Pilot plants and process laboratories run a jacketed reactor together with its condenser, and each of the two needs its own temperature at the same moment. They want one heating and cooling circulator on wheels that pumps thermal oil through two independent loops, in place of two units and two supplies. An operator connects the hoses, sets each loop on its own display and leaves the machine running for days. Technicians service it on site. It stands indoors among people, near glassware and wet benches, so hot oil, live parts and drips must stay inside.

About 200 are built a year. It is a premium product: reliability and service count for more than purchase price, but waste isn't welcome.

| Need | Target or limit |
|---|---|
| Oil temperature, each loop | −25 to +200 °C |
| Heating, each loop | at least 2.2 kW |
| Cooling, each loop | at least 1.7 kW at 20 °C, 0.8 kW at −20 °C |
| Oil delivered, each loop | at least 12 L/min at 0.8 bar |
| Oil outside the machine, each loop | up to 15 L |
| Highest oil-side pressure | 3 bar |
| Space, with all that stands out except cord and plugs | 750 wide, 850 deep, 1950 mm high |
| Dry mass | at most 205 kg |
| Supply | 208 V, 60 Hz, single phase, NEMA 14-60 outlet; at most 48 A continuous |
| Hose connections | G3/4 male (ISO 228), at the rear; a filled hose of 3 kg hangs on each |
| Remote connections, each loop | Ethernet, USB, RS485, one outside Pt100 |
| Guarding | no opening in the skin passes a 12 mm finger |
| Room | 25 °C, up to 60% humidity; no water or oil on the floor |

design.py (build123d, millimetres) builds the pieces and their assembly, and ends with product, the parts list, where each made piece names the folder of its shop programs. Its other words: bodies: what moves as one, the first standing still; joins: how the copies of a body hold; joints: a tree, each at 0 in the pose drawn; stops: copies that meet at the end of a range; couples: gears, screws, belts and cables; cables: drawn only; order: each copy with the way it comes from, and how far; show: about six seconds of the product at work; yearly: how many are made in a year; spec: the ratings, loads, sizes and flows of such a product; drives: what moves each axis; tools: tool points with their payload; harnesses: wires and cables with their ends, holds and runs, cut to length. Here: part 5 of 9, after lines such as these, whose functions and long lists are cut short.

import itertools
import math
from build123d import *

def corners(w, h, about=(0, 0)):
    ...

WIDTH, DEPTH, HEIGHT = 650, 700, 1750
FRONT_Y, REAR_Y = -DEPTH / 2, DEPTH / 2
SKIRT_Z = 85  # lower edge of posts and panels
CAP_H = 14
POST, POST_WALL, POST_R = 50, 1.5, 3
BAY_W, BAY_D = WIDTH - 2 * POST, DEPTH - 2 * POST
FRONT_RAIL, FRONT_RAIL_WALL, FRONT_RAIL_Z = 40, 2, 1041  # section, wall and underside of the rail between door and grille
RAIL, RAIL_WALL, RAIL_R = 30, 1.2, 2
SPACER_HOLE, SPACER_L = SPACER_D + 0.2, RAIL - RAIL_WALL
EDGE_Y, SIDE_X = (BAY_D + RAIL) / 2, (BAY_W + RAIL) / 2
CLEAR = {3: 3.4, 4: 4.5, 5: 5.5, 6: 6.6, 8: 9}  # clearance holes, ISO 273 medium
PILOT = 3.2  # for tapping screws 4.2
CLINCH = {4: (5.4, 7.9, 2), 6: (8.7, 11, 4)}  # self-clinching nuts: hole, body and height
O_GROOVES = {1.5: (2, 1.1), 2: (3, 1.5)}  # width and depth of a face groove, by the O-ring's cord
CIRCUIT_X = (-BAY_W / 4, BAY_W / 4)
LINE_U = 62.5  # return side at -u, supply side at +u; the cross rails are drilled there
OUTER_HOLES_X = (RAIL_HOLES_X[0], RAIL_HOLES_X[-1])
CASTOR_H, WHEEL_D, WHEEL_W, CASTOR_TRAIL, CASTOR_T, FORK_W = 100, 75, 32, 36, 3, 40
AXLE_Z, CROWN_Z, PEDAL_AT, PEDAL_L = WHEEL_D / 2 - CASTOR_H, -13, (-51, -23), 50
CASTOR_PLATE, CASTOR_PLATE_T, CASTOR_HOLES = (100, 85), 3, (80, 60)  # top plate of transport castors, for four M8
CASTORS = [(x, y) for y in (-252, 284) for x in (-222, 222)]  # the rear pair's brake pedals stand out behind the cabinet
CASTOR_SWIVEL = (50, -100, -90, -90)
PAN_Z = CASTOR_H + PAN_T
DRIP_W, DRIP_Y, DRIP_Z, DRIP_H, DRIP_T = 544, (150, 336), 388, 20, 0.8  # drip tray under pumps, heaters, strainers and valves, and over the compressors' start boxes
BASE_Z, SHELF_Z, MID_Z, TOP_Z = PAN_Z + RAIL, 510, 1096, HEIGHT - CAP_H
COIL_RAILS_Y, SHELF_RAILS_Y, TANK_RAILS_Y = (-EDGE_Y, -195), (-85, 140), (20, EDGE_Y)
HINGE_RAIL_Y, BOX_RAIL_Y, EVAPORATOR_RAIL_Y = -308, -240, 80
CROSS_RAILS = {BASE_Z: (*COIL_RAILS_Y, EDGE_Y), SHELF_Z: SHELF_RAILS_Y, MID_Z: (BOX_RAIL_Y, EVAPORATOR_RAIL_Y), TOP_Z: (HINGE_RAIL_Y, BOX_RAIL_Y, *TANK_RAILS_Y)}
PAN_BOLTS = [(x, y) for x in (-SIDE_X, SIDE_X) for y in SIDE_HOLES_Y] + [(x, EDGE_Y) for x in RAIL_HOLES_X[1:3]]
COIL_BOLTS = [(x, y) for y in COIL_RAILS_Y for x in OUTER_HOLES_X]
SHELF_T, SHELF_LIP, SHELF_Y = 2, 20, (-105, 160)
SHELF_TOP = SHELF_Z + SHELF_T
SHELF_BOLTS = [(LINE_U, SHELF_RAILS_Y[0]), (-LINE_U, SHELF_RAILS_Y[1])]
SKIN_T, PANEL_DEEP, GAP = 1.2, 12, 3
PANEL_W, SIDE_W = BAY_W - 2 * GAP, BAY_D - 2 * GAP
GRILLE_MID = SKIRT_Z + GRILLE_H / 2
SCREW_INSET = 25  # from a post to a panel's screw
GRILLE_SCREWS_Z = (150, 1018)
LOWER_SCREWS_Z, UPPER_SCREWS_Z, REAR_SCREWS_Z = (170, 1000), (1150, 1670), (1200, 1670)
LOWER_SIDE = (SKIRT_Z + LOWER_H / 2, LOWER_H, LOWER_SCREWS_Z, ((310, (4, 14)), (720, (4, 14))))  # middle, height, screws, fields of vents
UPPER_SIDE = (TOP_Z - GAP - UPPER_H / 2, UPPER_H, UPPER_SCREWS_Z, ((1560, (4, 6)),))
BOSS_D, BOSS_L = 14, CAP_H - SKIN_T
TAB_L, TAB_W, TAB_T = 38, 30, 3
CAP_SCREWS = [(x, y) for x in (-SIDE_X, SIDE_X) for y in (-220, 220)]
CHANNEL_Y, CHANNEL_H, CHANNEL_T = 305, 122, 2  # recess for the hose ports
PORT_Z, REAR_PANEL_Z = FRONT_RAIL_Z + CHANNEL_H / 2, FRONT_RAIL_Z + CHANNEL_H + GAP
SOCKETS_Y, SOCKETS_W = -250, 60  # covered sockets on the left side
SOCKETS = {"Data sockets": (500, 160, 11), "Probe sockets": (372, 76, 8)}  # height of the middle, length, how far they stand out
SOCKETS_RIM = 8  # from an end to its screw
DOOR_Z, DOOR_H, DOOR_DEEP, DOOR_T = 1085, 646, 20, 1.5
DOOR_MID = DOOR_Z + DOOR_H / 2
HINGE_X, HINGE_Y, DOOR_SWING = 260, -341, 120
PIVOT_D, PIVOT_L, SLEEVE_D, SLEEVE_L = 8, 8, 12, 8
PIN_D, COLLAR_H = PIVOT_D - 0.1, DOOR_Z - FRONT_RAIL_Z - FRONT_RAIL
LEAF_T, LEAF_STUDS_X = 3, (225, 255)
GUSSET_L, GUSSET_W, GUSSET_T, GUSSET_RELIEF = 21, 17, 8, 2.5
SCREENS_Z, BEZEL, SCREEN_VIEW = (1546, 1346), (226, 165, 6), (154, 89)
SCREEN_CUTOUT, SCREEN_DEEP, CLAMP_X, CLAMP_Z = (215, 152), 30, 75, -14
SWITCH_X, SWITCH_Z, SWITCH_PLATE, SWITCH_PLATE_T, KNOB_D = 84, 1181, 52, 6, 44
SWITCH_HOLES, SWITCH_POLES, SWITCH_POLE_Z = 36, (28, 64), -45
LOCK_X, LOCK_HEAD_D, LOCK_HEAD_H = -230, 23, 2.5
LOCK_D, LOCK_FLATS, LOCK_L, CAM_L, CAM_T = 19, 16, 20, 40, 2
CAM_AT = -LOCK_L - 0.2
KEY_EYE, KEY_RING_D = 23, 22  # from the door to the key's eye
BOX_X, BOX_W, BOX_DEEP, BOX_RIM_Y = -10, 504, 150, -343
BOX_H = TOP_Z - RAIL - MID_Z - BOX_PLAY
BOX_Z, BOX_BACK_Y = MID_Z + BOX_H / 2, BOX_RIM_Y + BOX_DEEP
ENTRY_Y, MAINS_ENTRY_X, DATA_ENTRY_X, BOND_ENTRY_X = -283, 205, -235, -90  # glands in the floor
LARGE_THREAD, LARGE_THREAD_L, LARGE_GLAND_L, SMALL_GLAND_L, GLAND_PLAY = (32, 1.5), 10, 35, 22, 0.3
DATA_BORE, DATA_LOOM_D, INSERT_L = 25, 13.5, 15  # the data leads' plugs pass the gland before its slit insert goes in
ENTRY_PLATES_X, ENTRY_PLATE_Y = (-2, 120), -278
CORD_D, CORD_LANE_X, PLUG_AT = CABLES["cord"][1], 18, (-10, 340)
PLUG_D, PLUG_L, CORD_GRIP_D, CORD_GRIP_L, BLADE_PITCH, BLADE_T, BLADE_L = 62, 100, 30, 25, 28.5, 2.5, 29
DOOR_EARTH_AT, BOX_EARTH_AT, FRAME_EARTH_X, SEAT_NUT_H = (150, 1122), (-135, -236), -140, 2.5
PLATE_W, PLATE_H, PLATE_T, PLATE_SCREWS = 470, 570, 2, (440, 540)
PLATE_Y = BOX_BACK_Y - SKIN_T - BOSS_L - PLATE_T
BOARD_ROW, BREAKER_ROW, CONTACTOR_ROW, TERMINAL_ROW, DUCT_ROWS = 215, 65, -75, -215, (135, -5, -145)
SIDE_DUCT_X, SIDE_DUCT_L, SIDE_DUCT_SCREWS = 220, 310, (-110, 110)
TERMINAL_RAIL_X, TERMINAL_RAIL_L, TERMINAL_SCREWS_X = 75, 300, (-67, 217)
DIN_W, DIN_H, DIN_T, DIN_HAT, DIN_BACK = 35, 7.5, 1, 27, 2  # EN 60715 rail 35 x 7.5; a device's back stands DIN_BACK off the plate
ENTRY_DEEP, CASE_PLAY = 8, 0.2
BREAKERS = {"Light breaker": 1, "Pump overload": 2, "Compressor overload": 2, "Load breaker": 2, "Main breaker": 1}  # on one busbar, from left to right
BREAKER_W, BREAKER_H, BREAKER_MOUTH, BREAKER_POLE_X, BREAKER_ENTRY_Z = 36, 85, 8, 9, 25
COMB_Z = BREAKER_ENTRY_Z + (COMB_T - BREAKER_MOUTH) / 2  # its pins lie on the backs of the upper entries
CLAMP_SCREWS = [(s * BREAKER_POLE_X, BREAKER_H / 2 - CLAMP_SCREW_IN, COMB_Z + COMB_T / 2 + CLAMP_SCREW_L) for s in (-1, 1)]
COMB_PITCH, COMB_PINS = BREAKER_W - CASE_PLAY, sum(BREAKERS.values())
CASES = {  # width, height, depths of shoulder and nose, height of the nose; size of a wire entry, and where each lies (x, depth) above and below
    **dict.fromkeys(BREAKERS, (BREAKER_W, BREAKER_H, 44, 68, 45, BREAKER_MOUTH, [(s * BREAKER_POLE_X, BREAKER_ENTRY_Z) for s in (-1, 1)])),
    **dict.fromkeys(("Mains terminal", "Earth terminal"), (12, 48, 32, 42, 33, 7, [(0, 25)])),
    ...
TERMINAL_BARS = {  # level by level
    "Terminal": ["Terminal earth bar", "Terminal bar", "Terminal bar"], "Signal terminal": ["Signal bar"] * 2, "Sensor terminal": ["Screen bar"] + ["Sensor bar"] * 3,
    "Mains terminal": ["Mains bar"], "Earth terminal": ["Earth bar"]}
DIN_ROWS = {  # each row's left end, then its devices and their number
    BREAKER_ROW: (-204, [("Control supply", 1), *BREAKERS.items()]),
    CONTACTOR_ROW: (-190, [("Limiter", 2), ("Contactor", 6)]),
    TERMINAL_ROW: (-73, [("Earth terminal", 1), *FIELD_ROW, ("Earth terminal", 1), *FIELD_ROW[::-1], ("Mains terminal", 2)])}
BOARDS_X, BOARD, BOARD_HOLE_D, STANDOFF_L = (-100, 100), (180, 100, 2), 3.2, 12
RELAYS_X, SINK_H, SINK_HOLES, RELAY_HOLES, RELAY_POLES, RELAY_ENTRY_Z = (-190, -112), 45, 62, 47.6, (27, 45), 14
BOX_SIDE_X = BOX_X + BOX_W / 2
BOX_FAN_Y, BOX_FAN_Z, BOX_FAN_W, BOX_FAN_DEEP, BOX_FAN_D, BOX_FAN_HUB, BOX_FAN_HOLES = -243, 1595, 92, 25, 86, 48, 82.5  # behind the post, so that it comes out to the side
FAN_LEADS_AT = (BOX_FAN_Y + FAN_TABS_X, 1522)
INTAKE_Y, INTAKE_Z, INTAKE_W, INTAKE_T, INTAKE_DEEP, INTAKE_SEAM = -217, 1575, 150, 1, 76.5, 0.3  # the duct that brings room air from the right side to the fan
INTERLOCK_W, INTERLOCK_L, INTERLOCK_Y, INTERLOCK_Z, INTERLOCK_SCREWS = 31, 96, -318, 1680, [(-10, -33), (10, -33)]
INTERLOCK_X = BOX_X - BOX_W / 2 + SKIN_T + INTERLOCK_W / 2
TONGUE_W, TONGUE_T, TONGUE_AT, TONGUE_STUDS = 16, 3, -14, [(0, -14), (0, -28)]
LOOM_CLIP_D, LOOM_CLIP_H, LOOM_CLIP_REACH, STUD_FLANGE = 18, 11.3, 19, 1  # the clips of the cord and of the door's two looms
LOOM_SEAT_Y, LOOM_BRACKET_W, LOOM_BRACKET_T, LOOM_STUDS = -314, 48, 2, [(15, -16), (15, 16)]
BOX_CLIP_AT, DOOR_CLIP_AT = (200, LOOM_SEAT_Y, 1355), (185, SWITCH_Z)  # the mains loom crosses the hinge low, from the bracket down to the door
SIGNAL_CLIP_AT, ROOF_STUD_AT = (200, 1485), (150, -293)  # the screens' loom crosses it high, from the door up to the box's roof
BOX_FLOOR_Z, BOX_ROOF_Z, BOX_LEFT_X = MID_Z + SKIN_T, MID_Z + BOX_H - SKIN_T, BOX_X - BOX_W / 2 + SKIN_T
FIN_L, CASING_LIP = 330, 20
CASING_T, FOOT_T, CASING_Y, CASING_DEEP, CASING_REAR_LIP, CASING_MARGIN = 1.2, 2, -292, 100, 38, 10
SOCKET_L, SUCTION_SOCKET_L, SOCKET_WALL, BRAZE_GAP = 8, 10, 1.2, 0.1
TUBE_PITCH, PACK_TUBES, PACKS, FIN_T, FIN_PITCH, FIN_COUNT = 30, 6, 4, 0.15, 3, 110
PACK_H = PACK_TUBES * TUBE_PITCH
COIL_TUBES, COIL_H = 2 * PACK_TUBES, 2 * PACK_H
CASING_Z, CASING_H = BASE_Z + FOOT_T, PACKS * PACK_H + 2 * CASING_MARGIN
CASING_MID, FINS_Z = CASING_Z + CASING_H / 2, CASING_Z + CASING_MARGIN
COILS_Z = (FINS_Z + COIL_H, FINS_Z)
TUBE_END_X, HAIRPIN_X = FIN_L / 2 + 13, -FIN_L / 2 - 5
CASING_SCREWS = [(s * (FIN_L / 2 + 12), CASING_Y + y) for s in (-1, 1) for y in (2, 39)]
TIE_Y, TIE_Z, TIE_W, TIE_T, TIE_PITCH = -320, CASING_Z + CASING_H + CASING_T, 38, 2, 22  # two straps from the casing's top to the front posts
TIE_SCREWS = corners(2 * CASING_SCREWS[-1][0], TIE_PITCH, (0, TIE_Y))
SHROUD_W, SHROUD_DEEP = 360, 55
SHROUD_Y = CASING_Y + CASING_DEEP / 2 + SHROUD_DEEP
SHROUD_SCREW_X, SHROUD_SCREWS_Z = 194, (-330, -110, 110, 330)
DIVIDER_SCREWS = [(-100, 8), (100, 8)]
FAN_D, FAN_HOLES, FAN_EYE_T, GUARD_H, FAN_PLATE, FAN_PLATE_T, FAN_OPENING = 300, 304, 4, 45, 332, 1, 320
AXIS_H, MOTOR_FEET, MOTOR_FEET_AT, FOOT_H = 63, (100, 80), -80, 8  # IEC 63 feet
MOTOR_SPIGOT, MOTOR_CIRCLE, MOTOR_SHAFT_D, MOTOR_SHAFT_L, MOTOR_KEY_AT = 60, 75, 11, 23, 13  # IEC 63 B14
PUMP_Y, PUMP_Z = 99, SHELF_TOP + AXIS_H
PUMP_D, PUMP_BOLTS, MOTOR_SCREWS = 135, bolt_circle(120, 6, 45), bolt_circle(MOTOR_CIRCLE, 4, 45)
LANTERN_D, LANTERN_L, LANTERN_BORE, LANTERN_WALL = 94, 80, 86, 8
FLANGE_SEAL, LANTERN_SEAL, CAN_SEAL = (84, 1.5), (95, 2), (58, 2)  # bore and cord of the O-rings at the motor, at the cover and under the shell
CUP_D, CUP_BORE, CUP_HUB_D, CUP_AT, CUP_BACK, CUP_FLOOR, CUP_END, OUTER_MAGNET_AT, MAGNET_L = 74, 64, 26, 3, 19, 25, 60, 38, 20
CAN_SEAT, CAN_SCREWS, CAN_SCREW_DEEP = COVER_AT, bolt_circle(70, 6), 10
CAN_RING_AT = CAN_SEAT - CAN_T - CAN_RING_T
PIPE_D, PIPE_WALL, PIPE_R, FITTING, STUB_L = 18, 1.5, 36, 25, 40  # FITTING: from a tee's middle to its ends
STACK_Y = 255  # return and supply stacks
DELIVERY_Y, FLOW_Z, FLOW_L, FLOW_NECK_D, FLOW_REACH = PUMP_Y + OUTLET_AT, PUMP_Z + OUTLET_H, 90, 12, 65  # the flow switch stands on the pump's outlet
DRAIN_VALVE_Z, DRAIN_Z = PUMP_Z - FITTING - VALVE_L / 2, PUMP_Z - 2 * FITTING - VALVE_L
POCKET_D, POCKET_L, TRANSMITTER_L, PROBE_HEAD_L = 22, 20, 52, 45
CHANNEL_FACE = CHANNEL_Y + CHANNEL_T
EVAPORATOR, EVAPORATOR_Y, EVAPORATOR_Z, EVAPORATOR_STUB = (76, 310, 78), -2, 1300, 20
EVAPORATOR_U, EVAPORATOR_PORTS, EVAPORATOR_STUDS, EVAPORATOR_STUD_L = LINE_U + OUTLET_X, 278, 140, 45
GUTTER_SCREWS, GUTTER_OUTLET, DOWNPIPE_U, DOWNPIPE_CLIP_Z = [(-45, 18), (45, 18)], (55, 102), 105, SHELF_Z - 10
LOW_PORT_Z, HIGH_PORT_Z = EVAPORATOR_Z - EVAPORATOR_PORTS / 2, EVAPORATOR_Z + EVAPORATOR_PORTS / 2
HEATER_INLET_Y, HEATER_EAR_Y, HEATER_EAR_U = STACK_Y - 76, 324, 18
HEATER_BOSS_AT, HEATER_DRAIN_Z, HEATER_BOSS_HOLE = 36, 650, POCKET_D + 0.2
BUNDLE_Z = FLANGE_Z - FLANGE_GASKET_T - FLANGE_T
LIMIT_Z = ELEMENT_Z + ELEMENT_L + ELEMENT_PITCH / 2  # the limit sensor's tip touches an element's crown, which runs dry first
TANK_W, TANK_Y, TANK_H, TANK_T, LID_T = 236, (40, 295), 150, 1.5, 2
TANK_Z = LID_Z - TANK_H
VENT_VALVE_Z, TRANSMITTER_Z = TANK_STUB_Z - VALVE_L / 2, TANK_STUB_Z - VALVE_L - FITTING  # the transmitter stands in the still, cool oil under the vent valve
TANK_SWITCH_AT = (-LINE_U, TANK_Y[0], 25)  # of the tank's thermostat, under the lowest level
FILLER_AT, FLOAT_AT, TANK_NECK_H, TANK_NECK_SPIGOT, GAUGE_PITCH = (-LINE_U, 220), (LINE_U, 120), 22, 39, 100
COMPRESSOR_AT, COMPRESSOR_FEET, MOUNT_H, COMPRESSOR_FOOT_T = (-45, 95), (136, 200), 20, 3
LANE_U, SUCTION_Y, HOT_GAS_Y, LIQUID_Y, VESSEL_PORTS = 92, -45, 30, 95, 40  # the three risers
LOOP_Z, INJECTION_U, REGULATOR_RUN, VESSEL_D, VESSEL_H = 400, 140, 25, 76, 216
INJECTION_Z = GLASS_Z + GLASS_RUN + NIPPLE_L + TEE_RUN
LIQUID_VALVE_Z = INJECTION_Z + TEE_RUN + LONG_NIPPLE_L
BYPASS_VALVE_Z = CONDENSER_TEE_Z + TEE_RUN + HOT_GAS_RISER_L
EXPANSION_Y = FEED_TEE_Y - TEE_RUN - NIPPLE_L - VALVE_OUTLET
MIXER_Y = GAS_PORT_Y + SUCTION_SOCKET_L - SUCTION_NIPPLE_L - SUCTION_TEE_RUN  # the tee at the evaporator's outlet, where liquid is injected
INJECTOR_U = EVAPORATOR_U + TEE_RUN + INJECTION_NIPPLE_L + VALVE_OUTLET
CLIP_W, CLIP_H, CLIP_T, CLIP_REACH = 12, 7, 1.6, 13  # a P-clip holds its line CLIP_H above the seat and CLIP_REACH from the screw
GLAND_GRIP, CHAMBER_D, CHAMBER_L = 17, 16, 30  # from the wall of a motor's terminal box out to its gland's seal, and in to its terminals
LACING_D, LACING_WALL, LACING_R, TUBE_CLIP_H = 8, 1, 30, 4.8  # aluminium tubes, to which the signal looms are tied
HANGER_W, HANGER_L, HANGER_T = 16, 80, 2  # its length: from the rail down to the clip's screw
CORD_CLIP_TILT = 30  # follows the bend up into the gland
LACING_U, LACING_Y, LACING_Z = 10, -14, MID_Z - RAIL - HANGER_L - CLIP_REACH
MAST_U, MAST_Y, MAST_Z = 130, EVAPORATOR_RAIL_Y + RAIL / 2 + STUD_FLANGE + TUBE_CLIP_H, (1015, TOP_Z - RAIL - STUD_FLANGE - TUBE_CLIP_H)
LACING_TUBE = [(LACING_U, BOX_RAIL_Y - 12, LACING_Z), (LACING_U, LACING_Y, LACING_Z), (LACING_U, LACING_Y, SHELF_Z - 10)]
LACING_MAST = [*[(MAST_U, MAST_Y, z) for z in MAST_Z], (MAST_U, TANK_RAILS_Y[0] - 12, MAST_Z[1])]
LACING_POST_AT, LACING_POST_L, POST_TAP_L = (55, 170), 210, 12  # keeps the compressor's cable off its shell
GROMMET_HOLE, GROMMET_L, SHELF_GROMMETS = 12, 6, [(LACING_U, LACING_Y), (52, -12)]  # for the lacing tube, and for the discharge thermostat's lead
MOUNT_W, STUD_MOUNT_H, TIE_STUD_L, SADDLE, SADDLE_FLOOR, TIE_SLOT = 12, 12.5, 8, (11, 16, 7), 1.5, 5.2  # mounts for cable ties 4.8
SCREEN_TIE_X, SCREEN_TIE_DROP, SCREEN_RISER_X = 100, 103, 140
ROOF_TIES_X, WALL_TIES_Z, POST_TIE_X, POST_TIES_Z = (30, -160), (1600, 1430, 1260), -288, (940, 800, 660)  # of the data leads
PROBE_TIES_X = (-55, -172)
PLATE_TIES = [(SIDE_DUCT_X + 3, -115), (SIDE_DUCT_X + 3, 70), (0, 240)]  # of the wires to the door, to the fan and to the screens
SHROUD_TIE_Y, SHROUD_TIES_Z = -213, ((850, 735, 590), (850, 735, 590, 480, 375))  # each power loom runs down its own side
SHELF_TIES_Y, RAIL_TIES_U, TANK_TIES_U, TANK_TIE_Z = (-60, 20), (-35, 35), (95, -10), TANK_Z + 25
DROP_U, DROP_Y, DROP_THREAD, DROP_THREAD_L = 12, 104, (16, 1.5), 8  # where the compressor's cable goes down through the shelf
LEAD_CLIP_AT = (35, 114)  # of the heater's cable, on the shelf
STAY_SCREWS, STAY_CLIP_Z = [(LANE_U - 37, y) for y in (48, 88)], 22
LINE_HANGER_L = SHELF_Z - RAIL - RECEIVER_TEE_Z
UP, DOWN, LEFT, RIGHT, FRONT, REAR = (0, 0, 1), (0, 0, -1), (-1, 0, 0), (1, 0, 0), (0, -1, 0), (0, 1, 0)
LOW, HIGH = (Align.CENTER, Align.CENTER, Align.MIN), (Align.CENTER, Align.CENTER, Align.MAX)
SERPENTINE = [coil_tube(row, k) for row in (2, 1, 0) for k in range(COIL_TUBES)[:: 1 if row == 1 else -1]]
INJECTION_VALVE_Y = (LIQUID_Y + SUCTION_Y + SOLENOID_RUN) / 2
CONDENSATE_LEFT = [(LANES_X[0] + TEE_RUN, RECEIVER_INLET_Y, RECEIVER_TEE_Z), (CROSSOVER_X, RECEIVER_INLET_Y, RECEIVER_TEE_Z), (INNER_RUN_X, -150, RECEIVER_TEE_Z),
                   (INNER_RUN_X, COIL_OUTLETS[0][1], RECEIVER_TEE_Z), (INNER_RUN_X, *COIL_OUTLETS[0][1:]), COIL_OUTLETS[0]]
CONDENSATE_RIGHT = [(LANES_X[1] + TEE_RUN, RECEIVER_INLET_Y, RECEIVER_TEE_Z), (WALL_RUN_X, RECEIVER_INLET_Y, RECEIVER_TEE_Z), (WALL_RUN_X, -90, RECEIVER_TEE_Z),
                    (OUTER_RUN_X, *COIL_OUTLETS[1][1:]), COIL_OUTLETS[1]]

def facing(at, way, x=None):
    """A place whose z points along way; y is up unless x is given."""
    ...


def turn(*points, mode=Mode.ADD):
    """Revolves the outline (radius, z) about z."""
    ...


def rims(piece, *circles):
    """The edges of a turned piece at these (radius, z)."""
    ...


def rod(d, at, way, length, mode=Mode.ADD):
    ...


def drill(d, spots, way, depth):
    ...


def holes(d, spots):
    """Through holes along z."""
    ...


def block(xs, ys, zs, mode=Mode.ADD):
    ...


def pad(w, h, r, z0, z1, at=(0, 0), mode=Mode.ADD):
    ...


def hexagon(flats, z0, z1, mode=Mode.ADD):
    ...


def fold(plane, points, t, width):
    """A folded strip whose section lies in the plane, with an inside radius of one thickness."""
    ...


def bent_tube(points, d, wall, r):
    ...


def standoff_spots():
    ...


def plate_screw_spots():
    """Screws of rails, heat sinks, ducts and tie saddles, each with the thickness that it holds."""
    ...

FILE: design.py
def make_lacing_tube():
    return bent_tube(LACING_TUBE, LACING_D, LACING_WALL, LACING_R)


def make_lacing_mast():
    return bent_tube(LACING_MAST, LACING_D, LACING_WALL, LACING_R)


def make_lacing_post():
    """Tapped M5 in its foot."""
    with BuildPart() as post:
        Cylinder(LACING_D / 2, LACING_POST_L, align=LOW)
        drill(5, [(0, 0, 0)], UP, POST_TAP_L)
    return post.part


def make_line_hanger():
    """Its edge at +x is welded under a rail; the clip's line passes over the origin."""
    with BuildPart() as hanger:
        block((-CLIP_H, LINE_HANGER_L), (-10, 10), (-HANGER_T, 0))
        fillet(hanger.edges().filter_by(Axis.Z).group_by(Axis.X)[0], 5)
        holes(PILOT, [(CLIP_REACH, 0)])
    return hanger.part


def make_riser_stay():
    """Steadies the two risers that carry the solenoid valves."""
    face, middle = LANE_U - CLIP_H, (HOT_GAS_Y + LIQUID_Y) / 2
    with BuildPart() as stay:
        fold(Plane.XZ.offset(-middle), [(STAY_SCREWS[0][0] - 7, 0), (face, 0), (face, STAY_CLIP_Z + 10)], SHELF_T, LIQUID_Y - HOT_GAS_Y + 2 * CLIP_H)
        holes(CLEAR[4], STAY_SCREWS)
        drill(PILOT, [(face, y, STAY_CLIP_Z) for y in (HOT_GAS_Y + CLIP_REACH, LIQUID_Y - CLIP_REACH)], LEFT, SHELF_T)
    return stay.part


def p_clip(height, reach):
    """A band on the seat z = 0, round a line that runs along y."""
    band = CLIP_T / 2
    with BuildPart() as clip:
        block((0, reach + CLIP_W / 2), (-CLIP_W / 2, CLIP_W / 2), (0, CLIP_T))
        fillet(clip.edges().filter_by(Axis.Z).group_by(Axis.X)[-1], 5)
        rod(2 * height, (0, -CLIP_W / 2, height), REAR, CLIP_W)
        drill(2 * (height - band), [(0, -CLIP_W / 2, height)], REAR, CLIP_W)
        block((0, 2 * reach), (-CLIP_W, CLIP_W), (band, band + 0.02), Mode.SUBTRACT)
        holes(5.3, [(reach, 0)])
    return clip.part


def make_loom_grommet():
    """Snaps into the shelf, which lies under z = 0."""
    bore, neck = LACING_D / 2, GROMMET_HOLE / 2
    with BuildPart() as grommet:
        turn((bore, 2), (neck + 2, 2), (neck + 2, 0), (neck, 0), (neck, -SHELF_T), (neck + 0.3, -SHELF_T), (neck - 0.5, -GROMMET_L), (bore, -GROMMET_L))
        fillet(rims(grommet, (bore, 2), (bore, -GROMMET_L)), 1)
    return grommet.part


def small_gland(cable_d):
    """M16 x 1.5, drawn up on a cable of that size."""
    r = DROP_THREAD[0] / 2
    with BuildPart() as gland:
        turn((0, -DROP_THREAD_L), (r, -DROP_THREAD_L), (r, 0), (11, 0), (11, 1.5), (r, 1.5), (r, GLAND_GRIP), (9, GLAND_GRIP), (6, SMALL_GLAND_L), (0, SMALL_GLAND_L))
        hexagon(19, 1.5, 5)
        hexagon(19, 9, GLAND_GRIP)
        Hole(cable_d / 2 + 0.05)
    return gland.part


def make_tie_mount():
    """Goes on an M5 stud; the bundle runs along x, and the tie passes under the bridge."""
    with BuildPart() as mount:
        pad(MOUNT_W, MOUNT_W, 3, 0, STUD_MOUNT_H)
        block((-TIE_SLOT / 2, TIE_SLOT / 2), (-MOUNT_W, MOUNT_W), (TIE_STUD_L + 1, STUD_MOUNT_H - 1.5), Mode.SUBTRACT)
        drill(7, [(0, 0, 0)], UP, STUD_FLANGE + 0.2)
        drill(5, [(0, 0, 0)], UP, TIE_STUD_L + 1)
    return mount.part


def make_tie_saddle():
    """The bundle runs along x, and the tie passes over the screw's head."""
    with BuildPart() as saddle:
        pad(*SADDLE[:2], 2, 0, SADDLE[2])
        block((-TIE_SLOT / 2, TIE_SLOT / 2), (-SADDLE[1], SADDLE[1]), (SADDLE_FLOOR, SADDLE[2] - 1.2), Mode.SUBTRACT)
        drill(8.4, [(0, 0, SADDLE_FLOOR)], UP, SADDLE[2])
        Hole(CLEAR[4] / 2)
    return saddle.part


# ======== Fasteners


def hex_bolt(d, length):
    """ISO 4017."""
    flats, head = {6: (10, 4), 8: (13, 5.3)}[d]
    with BuildPart() as bolt:
        Cylinder(d / 2, length, align=HIGH)
        hexagon(flats, 0, head)
    return bolt.part


def cap_screw(d, length):
    """ISO 4762."""
    with BuildPart() as screw:
        Cylinder(d / 2, length, align=HIGH)
        Cylinder({4: 7, 5: 8.5, 6: 10}[d] / 2, d, align=LOW)
        hexagon(d - 1, 0.45 * d, d, Mode.SUBTRACT)
    return screw.part


def button_screw(length):
    """ISO 7380 M5."""
    with BuildPart() as screw:
        turn((0, -length), (2.5, -length), (2.5, 0), (4.75, 0), (4.75, 0.4), (3.8, 1.7), (2, 2.75), (0, 2.75))
        hexagon(3, 0.8, 2.75, Mode.SUBTRACT)
    return screw.part


def pan_screw(d, length):
    """ISO 7045, and the tapping screw 4.2."""
    r, head = {3: (2.8, 2.4), 4: (4, 3.1), 4.2: (4, 3.5)}[d]
    with BuildPart() as screw:
        turn((0, -length), (d / 2, -length), (d / 2, 0), (r, 0), (r, head / 2), (0.6 * r, head), (0, head))
        for w, h in ((r, 0.8), (0.8, r)):
            block((-w / 2, w / 2), (-h / 2, h / 2), (head / 2, head), Mode.SUBTRACT)
    return screw.part


def set_screw(d, length):
    """ISO 4026."""
    with BuildPart() as screw:
        turn((0, -length), (d / 2 - 0.5, -length), (d / 2, 0.5 - length), (d / 2, 0), (0, 0))
        hexagon(d / 2, -{4: 2.3, 5: 3}[d], 0, Mode.SUBTRACT)
    return screw.part


def hex_nut(d, flats, height):
    with BuildPart() as nut:
        hexagon(flats, 0, height)
        Hole(d / 2)
    return nut.part


def flange_nut(d):
    """DIN 6923."""
    flats, flange = {5: (8, 11.8), 6: (10, 14.2), 8: (13, 17.9)}[d]
    with BuildPart() as nut:
        Cylinder(flange / 2, 1.2, align=LOW)
        hexagon(flats, 0, d)
        Hole(d / 2)
    return nut.part


def clinch_nut(d):
    shank, body, height = CLINCH[d]
    with BuildPart() as nut:
        turn((d / 2, -0.9), (shank / 2, -0.9), (shank / 2, 0), (body / 2, 0), (body / 2, height), (d / 2, height))
    return nut.part


def clinch_stud(d, length):
    """Its head is pressed in flush with the sheet at z = 0."""
    with BuildPart() as stud:
        Cylinder(d / 2, length, align=LOW)
        chamfer(rims(stud, (d / 2, length)), 0.6)
    return stud.part


def weld_stud(length):
    """ISO 13918 PT M5."""
    with BuildPart() as stud:
        turn((0, 0), (3.25, 0), (3.25, STUD_FLANGE), (2.5, STUD_FLANGE), (2.5, length), (0, length))
    return stud.part


# ======== Where the copies stand


def both(*places):
    """The same places in the left circuit, then in the right."""
    return [Pos(x, 0, 0) * at for x in CIRCUIT_X for at in places]


def spread(spots, z, way=UP):
    return [facing((x, y, z), way) for x, y in spots]


def on(base, places):
    return [base * at for at in places]


def on_pumps(*places):
    return both(*on(PUMP_AT, places))


def on_heaters(*places):
    return both(*on(Pos(LINE_U, STACK_Y, 0), places))


def on_door(x, z):
    return facing((x, FRONT_Y, z), FRONT)


def in_door(x, z, along=None):
    return facing((x, FRONT_Y + DOOR_T, z), REAR, along)


def screw_seats(way, face, bay, heights):
    """A panel's screws: z out of the cabinet, x away from the nearest post."""
    out, along = Vector(way), Vector(UP).cross(Vector(way))
    return [facing(out * face + along * (s * (bay / 2 - SCREW_INSET)) + Vector(0, 0, z), way, tuple(along * -s)) for z in heights for s in (-1, 1)]


def u_places(first, x, way):
    """U tubes that link every second pair of the serpentine, in both coils."""
    pairs = zip(SERPENTINE[first::2], SERPENTINE[first + 1::2])
    links = [facing((x, CASING_Y + (a[0] + b[0]) / 2, (a[1] + b[1]) / 2), way, (0, b[0] - a[0], b[1] - a[1])) for a, b in pairs]
    return [Pos(0, 0, z) * link for z in COILS_Z for link in links]


def hung_clip(a, b, y):
    """A clip with its legs upward on the level line from a to b, whose seat lies at that y."""
    along = (Vector(b) - Vector(a)).normalized()
    side = along.cross(Vector(UP))
    seat = Vector(a) - side * CLIP_H
    return facing(seat + along * ((y - seat.Y) / along.Y), tuple(side), UP)


def rail_rows():
    """Piece, row and place along it of each clip-on device, from left to right, between two end stops."""
    stop = [("End stop", 1)]
    for row, (x, devices) in DIN_ROWS.items():
        for piece, count in stop + devices + stop:
            width = CASES[piece][0] - CASE_PLAY
            for _ in range(count):
                yield piece, row, x + width / 2
                x += width


def rail_bars():
    """Piece and place of each terminal's bars, from left to right."""
    for piece, row, x in rail_rows():
        for bar, (_, z) in zip(TERMINAL_BARS.get(piece, ()), CASES[piece][-1]):
            yield bar, Pos(x, row, DIN_BACK + z)


PANELS = [("Grille panel-1", FRONT, screw_seats(FRONT, DEPTH / 2, BAY_W, GRILLE_SCREWS_Z)), ("Rear grille-1", REAR, screw_seats(REAR, DEPTH / 2, BAY_W, GRILLE_SCREWS_Z)),
          ("Rear panel-1", REAR, screw_seats(REAR, DEPTH / 2, BAY_W, REAR_SCREWS_Z)),
          *[(panel, way, screw_seats(way, WIDTH / 2, BAY_D, LOWER_SCREWS_Z)) for panel, way in (("Left panel-1", LEFT), ("Right panel-1", RIGHT))],
          *[(panel, way, screw_seats(way, WIDTH / 2, BAY_D, UPPER_SCREWS_Z)) for panel, way in (("Upper side panel-1", LEFT), ("Intake panel-1", RIGHT))],
          ("Top cover-1", UP, spread(CAP_SCREWS, HEIGHT))]
SEATS = [(way, seat) for _, way, seats in PANELS for seat in seats]
POSTS = corners(WIDTH - POST, DEPTH - POST)
SWIVELS = [Location((x, y, CASTOR_H), (0, 0, angle)) for (x, y), angle in zip(CASTORS, CASTOR_SWIVEL)]
WHEELS = [at * facing((-CASTOR_TRAIL, 0, AXLE_Z), REAR) for at in SWIVELS]
CASTOR_BOLTS, CASTOR_STUDS = ([spot for at in pair for spot in corners(*CASTOR_HOLES, at)] for pair in (CASTORS[:2], CASTORS[2:]))
SOCKET_PLACES = {name: facing((-WIDTH / 2, SOCKETS_Y, z), LEFT) for name, (z, _, _) in SOCKETS.items()}
SCREENS, SWITCH, LOCK_AT = [on_door(0, z) for z in SCREENS_Z], on_door(SWITCH_X, SWITCH_Z), on_door(LOCK_X, DOOR_MID)
RING_DROP = KEY_RING_D / 2 + 1.5  # from a key's eye to the middle of the ring
PLATE = facing((BOX_X, PLATE_Y, BOX_Z), FRONT)

BUSBAR = PLATE * Pos(sum(x for piece, _, x in rail_rows() if piece in BREAKERS) / COMB_PINS, BREAKER_ROW + BREAKER_H / 2, DIN_BACK + COMB_Z)
BOX_FAN, BOX_FAN_SCREWS = facing((BOX_SIDE_X + INTAKE_T, BOX_FAN_Y, BOX_FAN_Z), RIGHT), corners(BOX_FAN_HOLES, BOX_FAN_HOLES)
LOOM_BRACKET = facing((BOX_SIDE_X - SKIN_T, LOOM_SEAT_Y, BOX_CLIP_AT[2]), LEFT)
HANGERS = [facing((x, BOX_RAIL_Y, MID_Z - RAIL - HANGER_L), LEFT, UP) for x in (*[x + LACING_U + TUBE_CLIP_H for x in CIRCUIT_X], MAINS_ENTRY_X + LOOM_CLIP_H)]  # the lacing tubes', then the cord's
SCREWED_CLIPS = [facing(BOX_CLIP_AT, FRONT), HANGERS[2] * Rot(0, 0, CORD_CLIP_TILT) * Pos(-LOOM_CLIP_REACH, 0)]  # mains loom in the box, cord in front
WELD_STUD_CLIPS = [at * Pos(0, 0, STUD_FLANGE) for at in (  # mains loom and screens' loom on the door, cord in the middle
    in_door(*DOOR_CLIP_AT, DOWN), in_door(*SIGNAL_CLIP_AT), facing((CORD_LANE_X, EVAPORATOR_RAIL_Y, MID_Z - RAIL), DOWN))]
ROOF_STUD = facing((*ROOF_STUD_AT, BOX_ROOF_Z), DOWN, REAR)  # screens' loom in the box
STUD_CLIPS = [*WELD_STUD_CLIPS[:2], ROOF_STUD * Pos(-LOOM_CLIP_REACH, 0), WELD_STUD_CLIPS[2]]
LOOM_CLIPS = SCREWED_CLIPS + STUD_CLIPS
MAST_CLIPS = [at * Pos(0, 0, -TUBE_CLIP_H) for at in both(facing((MAST_U, MAST_Y, MID_Z - RAIL / 2), REAR), facing((MAST_U, TANK_RAILS_Y[0], MAST_Z[1]), DOWN))]
TIE_MOUNTS = {  # by where they stand; x runs along the bundle
    "door": [in_door(SCREEN_TIE_X, z - SCREEN_TIE_DROP) for z in SCREENS_Z] + [in_door(SCREEN_RISER_X, SCREENS_Z[1], UP)],
    "box": [facing((x, ENTRY_Y, BOX_ROOF_Z), DOWN) for x in ROOF_TIES_X] + [facing((BOX_LEFT_X, ENTRY_Y, z), RIGHT, UP) for z in WALL_TIES_Z],
    "post": [facing((POST_TIE_X, -BAY_D / 2, z), REAR, UP) for z in POST_TIES_Z],
    "box rail": spread([(x, BOX_RAIL_Y) for x in PROBE_TIES_X], MID_Z - RAIL, DOWN),
    "side rail": [facing((RAIL / 2 - SIDE_X, ENTRY_Y, SHELF_Z - RAIL / 2), RIGHT, UP)],
    "evaporator rail": both(*[facing((u, EVAPORATOR_RAIL_Y, MID_Z - RAIL), DOWN, REAR) for u in RAIL_TIES_U]),
    "tank": both(*[facing((u, TANK_Y[0], TANK_TIE_Z), FRONT) for u in TANK_TIES_U])}
RAIL_TIES = [where for where in TIE_MOUNTS if where.endswith("rail")]
TIE_STUDS = {where: places for where, places in TIE_MOUNTS.items() if where != "box"}  # welded on; the box has clinch studs
PLATE_SADDLES = [PLATE * Location((*at, 0), (0, 0, 90)) for at in PLATE_TIES]
SHROUD_SADDLES = [facing((way[0] * SHROUD_W / 2, SHROUD_TIE_Y, z), way, UP) for way, heights in zip((LEFT, RIGHT), SHROUD_TIES_Z) for z in heights]
SHELF_SADDLES = both(*[facing((LEAD_CLIP_AT[0], y, SHELF_TOP), UP, REAR) for y in SHELF_TIES_Y])
TIE_SADDLES = {"plate": PLATE_SADDLES, "shroud": SHROUD_SADDLES, "shelf": SHELF_SADDLES}  # screwed to galvanised sheet
INWARD = [facing((s * BAY_W / 2, 0, 0), UP, (-s, 0, 0)) for s in (-1, 1)]  # on the frame's inner faces, left and right
COIL_TIES = on(Pos(0, TIE_Y, TIE_Z), INWARD)
INTERLOCK, TONGUE = facing((INTERLOCK_X - INTERLOCK_W / 2, INTERLOCK_Y, INTERLOCK_Z), RIGHT), in_door(INTERLOCK_X, INTERLOCK_Z + TONGUE_AT)
BOX_BOLTS = [(x, BOX_RAIL_Y) for x in OUTER_HOLES_X]
ENTRIES = [(x, ENTRY_Y) for x in (MAINS_ENTRY_X, DATA_ENTRY_X)]
BOX_GLANDS = [facing((BOND_ENTRY_X, ENTRY_Y, MID_Z), DOWN), facing((BOX_SIDE_X - SKIN_T, *FAN_LEADS_AT), LEFT)]  # the frame's earth wire, the fan's wires
EARTH_STUDS = [in_door(*DOOR_EARTH_AT, UP), Pos(*BOX_EARTH_AT, BOX_FLOOR_Z), facing((FRAME_EARTH_X, FRONT_Y + FRONT_RAIL, FRONT_RAIL_Z + FRONT_RAIL / 2), REAR, DOWN),
               *on_heaters(facing((0, 0, BUNDLE_Z), DOWN, FRONT))]  # door, box, frame, heaters
FANS = [facing((0, SHROUD_Y + FAN_PLATE_T, z + COIL_H / 2), REAR, side) for z, side in zip(COILS_Z, (LEFT, RIGHT))]  # each gland points to its circuit's side
MOTOR_BOLTS = corners(*MOTOR_FEET, (-LINE_U, PUMP_Y + MOTOR_FEET_AT))
HEATER_BOLTS = [(LINE_U + s * HEATER_EAR_U, HEATER_EAR_Y) for s in (-1, 1)]
TANK_BOLTS = [(s * LINE_U, y) for y in TANK_RAILS_Y for s in (-1, 1)]
GAUGE_AT = facing((0, TANK_Y[1] + POCKET_L, TANK_Z + TANK_H / 2), REAR)
GAUGE_BOLTS = [(0, s * GAUGE_PITCH / 2) for s in (-1, 1)]
STACKS = [(s * LINE_U, STACK_Y) for s in (-1, 1)]
VALVES = [(*STACKS[0], DRAIN_VALVE_Z), (*STACKS[1], VENT_VALVE_Z)]
DRAIN, HEATER_DRAIN = facing((-LINE_U, STACK_Y + FITTING, DRAIN_Z), REAR), facing((LINE_U, STACK_Y + HEATER_BOSS_AT, HEATER_DRAIN_Z), REAR)
PRESSURE_TAP, TANK_TAP = facing((LINE_U, STACK_Y - FITTING, TRANSMITTER_Z), FRONT), Pos(0, 0, TANK_Z) * facing(TANK_SWITCH_AT, FRONT)
LINE_TAPS, LIMIT_TAP = [facing((u, y - FITTING, PORT_Z), FRONT) for u, y in STACKS], facing((LINE_U, STACK_Y - HEATER_BOSS_AT, LIMIT_Z), FRONT)
HOSE_PORTS = both(*[facing((u, CHANNEL_FACE, PORT_Z), REAR) for u, _ in STACKS])
FLOW_AT, EVAPORATOR_BOLTS = Pos(-EVAPORATOR_U, DELIVERY_Y, FLOW_Z), [(0, s * EVAPORATOR_STUDS / 2) for s in (-1, 1)]
PUMP_AT, EVAPORATOR_AT = facing((-LINE_U, PUMP_Y, PUMP_Z), REAR), facing((0, EVAPORATOR_Y, EVAPORATOR_Z), REAR)
BRACKET_BOLTS = [(s * LINE_U, EVAPORATOR_RAIL_Y) for s in (-1, 1)]
MOUNTS = corners(*COMPRESSOR_FEET, COMPRESSOR_AT)
ACCUMULATOR_AT, RECEIVER_AT = ((LANE_U, y + VESSEL_PORTS / 2) for y in (SUCTION_Y, LIQUID_Y))
EXPANSION_VALVE, INJECTION_VALVE = Pos(EVAPORATOR_U, EXPANSION_Y, LOW_PORT_Z), Location((INJECTOR_U, MIXER_Y, HIGH_PORT_Z), (0, 0, 90))
SOLENOIDS = both(Pos(LANE_U, LIQUID_Y, LIQUID_VALVE_Z), Pos(LANE_U, HOT_GAS_Y, BYPASS_VALVE_Z), facing((INJECTION_U, INJECTION_VALVE_Y, INJECTION_Z), FRONT, UP))  # liquid, bypass, injection
HUNG_CLIPS = [hung_clip(*CONDENSATE_LEFT[1:3], SHELF_RAILS_Y[0]), hung_clip(*CONDENSATE_RIGHT[1:3], -60)]
SHELF_CLIPS = [facing((LANE_U - CLIP_H, y, SHELF_TOP + STAY_CLIP_Z), RIGHT, legs) for y, legs in ((HOT_GAS_Y, REAR), (LIQUID_Y, FRONT))] + [Pos(*LEAD_CLIP_AT, SHELF_TOP)]
CLIPS = [clip for x, hung in zip(CIRCUIT_X, HUNG_CLIPS) for clip in (*on(Pos(x, 0, 0), SHELF_CLIPS), hung)]
DOWNPIPE_CLIPS = both(facing((DOWNPIPE_U, SHELF_Y[1], DOWNPIPE_CLIP_Z), REAR))
ORIGIN, KEY_UP = Location(), Rot(0, 0, 90)

PLACES = {
    "Post": spread(POSTS, (SKIRT_Z + TOP_Z) / 2),
    "Front rail": [Pos(0, FRONT_Y + FRONT_RAIL / 2, FRONT_RAIL_Z + FRONT_RAIL / 2)],
    "Cross rail": [Pos(0, y, z - RAIL / 2) for z, ys in CROSS_RAILS.items() for y in ys],
    "Side rail": [Pos(x, 0, z - RAIL / 2) for z in CROSS_RAILS for x in (-SIDE_X, SIDE_X)],
    "Rail sleeve": [Pos(0, 0, -SPACER_L) * at for at in spread(PAN_BOLTS + COIL_BOLTS, BASE_Z) + spread(BOX_BOLTS, MID_Z) + spread(BOX_BOLTS, TOP_Z)
                    + both(*spread(SHELF_BOLTS, SHELF_Z), *spread(BRACKET_BOLTS, MID_Z), *spread(TANK_BOLTS, TOP_Z))],
    "Port channel": [facing((0, CHANNEL_Y, PORT_Z), REAR)],
    "Panel tab": [seat * Pos(-SCREW_INSET, 0, -CAP_H - TAB_T) for way, seat in SEATS if way != UP],
    "Panel boss": [seat * Pos(0, 0, -CAP_H) for _, seat in SEATS] + on(PLATE, spread(corners(*PLATE_SCREWS), -PLATE_T - BOSS_L)),
    "Leaf stud": [Pos(x, HINGE_RAIL_Y, TOP_Z) for x in LEAF_STUDS_X],
    "Base pan": [Pos(0, 0, CASTOR_H)],
    "Shelf": [Pos(0, 0, SHELF_Z)],
    "Pan bolt": spread(PAN_BOLTS, CASTOR_H, DOWN),
    "Pan nut": spread(PAN_BOLTS, BASE_Z),
    "Shelf bolt": both(*spread(SHELF_BOLTS, SHELF_TOP)),
    "Shelf nut": both(*spread(SHELF_BOLTS, SHELF_Z - RAIL, DOWN)),
    "Castor plate": spread(CASTORS[:2], CASTOR_H),
    "Castor fork": SWIVELS[:2],
    "Castor wheel": WHEELS[:2],
    "Brake castor plate": spread(CASTORS[2:], CASTOR_H),
    "Brake castor fork": SWIVELS[2:],
    "Brake castor wheel": WHEELS[2:],
    "Castor pedal": [at * Pos(PEDAL_AT[0], 0, PEDAL_AT[1]) for at in SWIVELS[2:]],
    "Castor bolt": spread(CASTOR_BOLTS, PAN_Z),
    "Castor stud": spread(CASTOR_STUDS, PAN_Z, DOWN),
    "Castor nut": spread(CASTOR_BOLTS + CASTOR_STUDS, CASTOR_H - CASTOR_PLATE_T, DOWN),
    "Drip tray": [Pos(0, 0, DRIP_Z)],
    "Tray end": [facing((way[0] * DRIP_W / 2, sum(DRIP_Y) / 2, DRIP_Z), way) for way in (LEFT, RIGHT)],
    "Tray runner": on(Pos(0, sum(DRIP_Y) / 2, DRIP_Z), INWARD),
    # skin
    "Grille panel": [facing((0, FRONT_Y, GRILLE_MID), FRONT)],
    "Rear grille": [facing((0, REAR_Y, GRILLE_MID), REAR)],
    "Left panel": [facing((-WIDTH / 2, 0, LOWER_SIDE[0]), LEFT)],
    "Right panel": [facing((WIDTH / 2, 0, LOWER_SIDE[0]), RIGHT)],
    "Upper side panel": [facing((-WIDTH / 2, 0, UPPER_SIDE[0]), LEFT)],
    "Intake panel": [facing((WIDTH / 2, 0, UPPER_SIDE[0]), RIGHT)],
    "Intake filter": [facing((WIDTH / 2, INTAKE_Y, INTAKE_Z), RIGHT)],
    "Intake gasket": [facing((WIDTH / 2 - SKIN_T, INTAKE_Y, INTAKE_Z), LEFT)],
    "Rear panel": [facing((0, REAR_Y, (REAR_PANEL_Z + TOP_Z - GAP) / 2), REAR)],
    "Top cover": [Pos(0, 0, HEIGHT)],
    "Panel screw": [seat for _, seat in SEATS],
    **{name: [at] for name, at in SOCKET_PLACES.items()},
    "Socket screw": [SOCKET_PLACES[name] * Pos(0, s * (length / 2 - SOCKETS_RIM), 3) for name, (_, length, _) in SOCKETS.items() for s in (-1, 1)],
    # door
    "Door": [on_door(0, DOOR_MID)],
    "Door gasket": [facing((BOX_X, FRONT_Y + DOOR_T, BOX_Z), REAR)],
    "Hinge pin": [Pos(HINGE_X, HINGE_Y, DOOR_Z - COLLAR_H), facing((HINGE_X, HINGE_Y, TOP_Z), DOWN)],
    "Hinge sleeve": [Pos(HINGE_X, HINGE_Y, DOOR_Z + DOOR_T), facing((HINGE_X, HINGE_Y, DOOR_Z + DOOR_H - DOOR_T), DOWN)],
    "Hinge gusset": [Pos(PANEL_W / 2 - DOOR_T, FRONT_Y + DOOR_T, DOOR_MID + s * (DOOR_H / 2 - DOOR_T - SLEEVE_L - GUSSET_T / 2) - GUSSET_T / 2) for s in (-1, 1)],
    "Hinge leaf": [Pos(HINGE_X, HINGE_Y, TOP_Z)],
    "Leaf nut": [Pos(x, HINGE_RAIL_Y, TOP_Z + LEAF_T) for x in LEAF_STUDS_X],
    "Screen housing": SCREENS,
    "Screen glass": SCREENS,
    "Screen clamp": [at * Location((x, y, 0), (0, 0, 180 * (y < 0))) for at in SCREENS for x, y in corners(2 * CLAMP_X, SCREEN_CUTOUT[1] - 1)],
    "Switch plate": [SWITCH],
    "Switch body": [SWITCH],
    "Switch knob": [SWITCH],
    "Switch screw": on(SWITCH, spread(corners(SWITCH_HOLES, SWITCH_HOLES), 2.5)),
    "Lock barrel": [LOCK_AT],
    "Lock plug": [LOCK_AT],
    "Lock cam": [LOCK_AT],
    "Cam screw": [LOCK_AT * facing((0, 0, CAM_AT - CAM_T), DOWN)],
    "Lock nut": [LOCK_AT * facing((0, 0, -DOOR_T), DOWN)],
    "Key": [LOCK_AT * Pos(0, 0, KEY_EYE), Pos(LOCK_X, FRONT_Y - KEY_EYE, DOOR_MID - 2 * RING_DROP)],
    "Key ring": [LOCK_AT * Pos(0, -RING_DROP, KEY_EYE)],
    "Switch tongue": [TONGUE],
    "Tongue stud": on(TONGUE, spread(TONGUE_STUDS, 0)),
    "Tongue nut": on(TONGUE, spread(TONGUE_STUDS, TONGUE_T)),
    "Loom bracket": [LOOM_BRACKET],
    "Bracket stud": on(LOOM_BRACKET, spread(LOOM_STUDS, -SKIN_T)) + [at * Pos(0, 0, -SKIN_T) for at in (ROOF_STUD, *TIE_MOUNTS["box"])],
    "Loom stud": [clip * Pos(LOOM_CLIP_REACH, 0, -STUD_FLANGE) for clip in WELD_STUD_CLIPS],
    "Loom nut": on(LOOM_BRACKET, spread(LOOM_STUDS, LOOM_BRACKET_T)) + [clip * Pos(LOOM_CLIP_REACH, 0, CLIP_T) for clip in STUD_CLIPS],
    "Loom screw": [clip * Pos(LOOM_CLIP_REACH, 0, CLIP_T) for clip in SCREWED_CLIPS] + [hanger * Pos(0, 0, CLIP_T) for hanger in HANGERS[:2]],
    "Loom clip": LOOM_CLIPS,
    "Loom clip liner": [clip * facing((0, -CLIP_W / 2, LOOM_CLIP_H), REAR) for clip in LOOM_CLIPS],
    # electrical box
    "Electrical box": [facing((BOX_X, BOX_BACK_Y, BOX_Z), REAR)],
    "Box bolt": spread(BOX_BOLTS, MID_Z - RAIL, DOWN) + spread(BOX_BOLTS, TOP_Z),
    "Box nut": spread(BOX_BOLTS, MID_Z + SKIN_T) + spread(BOX_BOLTS, MID_Z + BOX_H - SKIN_T, DOWN),
    "Box shim": spread(BOX_BOLTS, MID_Z + BOX_H),
    "Box fan": [BOX_FAN],
    "Box fan rotor": [BOX_FAN],
    "Box fan screw": on(BOX_FAN, spread(BOX_FAN_SCREWS, BOX_FAN_DEEP)),
    "Box fan nut": on(BOX_FAN, spread(BOX_FAN_SCREWS, -INTAKE_T - SKIN_T, DOWN)),
    "Box gland": BOX_GLANDS,
    "Box gland nut": [gland * facing((0, 0, -SKIN_T), DOWN) for gland in BOX_GLANDS],
    "Intake duct": [facing((BOX_SIDE_X, INTAKE_Y, INTAKE_Z), LEFT)],
    "Door switch": [INTERLOCK],
    "Door switch screw": on(INTERLOCK, spread(INTERLOCK_SCREWS, INTERLOCK_W)),
    "Door switch nut": on(INTERLOCK, spread(INTERLOCK_SCREWS, -SKIN_T, DOWN)),
    "Cable gland": spread(ENTRIES[:1], MID_Z, DOWN) + [facing((0, CHANNEL_Y + CHANNEL_T, PORT_Z), REAR)],
    "Data gland": spread(ENTRIES[1:], MID_Z, DOWN),
    "Data gland insert": spread(ENTRIES[1:], MID_Z - LARGE_GLAND_L + INSERT_L, DOWN),
    "Entry plate": [facing((x, ENTRY_PLATE_Y, BOX_FLOOR_Z), UP, inward) for x, inward in zip(ENTRY_PLATES_X, (RIGHT, LEFT))],
    "Gland nut": spread(ENTRIES, MID_Z + SKIN_T) + [facing((0, CHANNEL_Y, PORT_Z), FRONT)],
    "Mains plug": [facing((*PLUG_AT, PLUG_D / 2), RIGHT)],
    "Earth stud": EARTH_STUDS,
    "Earth seat nut": [at * Pos(0, 0, 1) for at in EARTH_STUDS],
    "Earth lug": [at * Pos(0, 0, 1 + SEAT_NUT_H) for at in EARTH_STUDS[:3]],
    "Heater earth lug": [at * Pos(0, 0, 1 + SEAT_NUT_H) for at in EARTH_STUDS[3:]],
    "Earth nut": [at * Pos(0, 0, 2 + SEAT_NUT_H) for at in EARTH_STUDS],
    "Mounting plate": [PLATE],
    "Plate screw": on(PLATE, spread(corners(*PLATE_SCREWS), 0)),
    "Device rail": on(PLATE, [Pos(0, BREAKER_ROW), Pos(0, CONTACTOR_ROW)]),
    "Terminal rail": [PLATE * Pos(TERMINAL_RAIL_X, TERMINAL_ROW)],
    "Wire duct": [PLATE * Pos(0, row) for row in DUCT_ROWS],
    "Duct cover": [PLATE * Pos(0, row) for row in DUCT_ROWS],
    **{name: [PLATE * Location((-SIDE_DUCT_X, DUCT_ROWS[1], 0), (0, 0, -90))] for name in ("Side duct", "Side duct cover")},
    "Rail screw": [PLATE * Pos(*spot) for spot in plate_screw_spots()],
    **{name: [PLATE * Pos(x, row, DIN_BACK) for piece, row, x in rail_rows() if piece == name] for name, _, _ in rail_rows()},
    **{name: [PLATE * at for bar, at in rail_bars() if bar == name] for name in dict(rail_bars())},
    "Busbar comb": [BUSBAR * Rot(0, angle, 0) * Pos(BREAKER_POLE_X, 0) for angle in (180, 0)],
    "Busbar cover": [BUSBAR],
    "Busbar screw": [PLATE * Pos(x, row, DIN_BACK) * Pos(*spot) for piece, row, x in rail_rows() if piece in BREAKERS for spot in CLAMP_SCREWS],
    "Relay sink": [PLATE * Pos(x, TERMINAL_ROW) for x in RELAYS_X],
    "Heater relay": [PLATE * Pos(x, TERMINAL_ROW, SINK_H) for x in RELAYS_X],
    "Relay screw": [PLATE * Pos(x, TERMINAL_ROW + s * RELAY_HOLES / 2, SINK_H + 3) for x in RELAYS_X for s in (-1, 1)],
    "Controller board": [PLATE * Pos(x, BOARD_ROW, STANDOFF_L - PLATE_T) for x in BOARDS_X],
    "Board standoff": on(PLATE, spread(standoff_spots(), -PLATE_T)),
    "Board screw": on(PLATE, spread(standoff_spots(), STANDOFF_L - PLATE_T + BOARD[2])),
    # condenser
    "Fin pack": [facing((-(FIN_COUNT - 1) * FIN_PITCH / 2, CASING_Y, FINS_Z + k * PACK_H), RIGHT) for k in range(PACKS)],
    "Hairpin": u_places(0, TUBE_END_X, LEFT),
    "Return bend": u_places(1, TUBE_END_X - SOCKET_L, RIGHT),
    "Right end plate": [facing((FIN_L / 2, CASING_Y, CASING_MID), LEFT)],
    "Left end plate": [facing((-FIN_L / 2, CASING_Y, CASING_MID), RIGHT)],
    "Coil foot": [Pos(0, 0, BASE_Z)],
    "Coil top": [Pos(0, 0, CASING_Z + CASING_H)],
    "Fan shroud": [facing((0, SHROUD_Y, CASING_MID), REAR)],
    "Shroud divider": [Pos(0, SHROUD_Y - CASING_T, CASING_MID)],
    "Divider screw": [facing((x, SHROUD_Y, CASING_MID + z), REAR) for x, z in DIVIDER_SCREWS],
    "Casing screw": spread(CASING_SCREWS, BASE_Z, DOWN) + spread(CASING_SCREWS, CASING_Z + CASING_H + CASING_T)
    + [facing((s * SHROUD_SCREW_X, SHROUD_Y - SHROUD_DEEP + CASING_T, CASING_MID + z), REAR) for s in (-1, 1) for z in SHROUD_SCREWS_Z],
    "Coil bolt": spread(COIL_BOLTS, CASTOR_H, DOWN),
    "Coil nut": spread(COIL_BOLTS, CASING_Z),
    "Coil lug": [tie * Pos(0, 0, -TAB_T) for tie in COIL_TIES],
    "Coil tie": COIL_TIES,
    "Tie screw": spread(TIE_SCREWS, TIE_Z + TIE_T),

    "Tie bolt": [tie * Pos(SCREW_INSET, 0, TIE_T) for tie in COIL_TIES],
    "Tie nut": [tie * facing((SCREW_INSET, 0, -TAB_T), DOWN) for tie in COIL_TIES],
    "Fan motor": FANS,
    "Fan rotor": FANS,
    "Clinch nut": [fan * at for fan in FANS for at in spread(corners(FAN_HOLES, FAN_HOLES), -FAN_PLATE_T - CASING_T, DOWN)],
    "Fan bolt": [fan * at for fan in FANS for at in spread(corners(FAN_HOLES, FAN_HOLES), FAN_EYE_T)],
    # pumps
    **{name: on_pumps(ORIGIN) for name in ("Pump motor", "Motor shaft", "Lantern", "Containment shell", "Pump cover", "Pump shaft", "Pump casing")},
    "Motor key": on_pumps(Pos(0, MOTOR_SHAFT_D / 2 - 2.5, MOTOR_KEY_AT)),
    "Motor bolt": both(*spread(MOTOR_BOLTS, SHELF_Z, DOWN)),
    "Motor nut": both(*spread(MOTOR_BOLTS, SHELF_TOP + FOOT_H)),
    "Lantern screw": on_pumps(*spread(MOTOR_SCREWS, LANTERN_WALL)),
    "Magnet cup": on_pumps(KEY_UP),
    "Outer magnets": on_pumps(Pos(0, 0, OUTER_MAGNET_AT) * KEY_UP),
    "Set screw": on_pumps(facing((0, MOTOR_SHAFT_D / 2 + 1.5 + 6, MOTOR_KEY_AT), REAR)),
    "Shell ring": on_pumps(Pos(0, 0, CAN_RING_AT)),
    "Shell gasket": on_pumps(Pos(0, 0, CAN_SEAT + O_GROOVES[CAN_SEAL[1]][1] / 2)),
    "Flange seal": on_pumps(Pos(0, 0, O_GROOVES[FLANGE_SEAL[1]][1] / 2)),
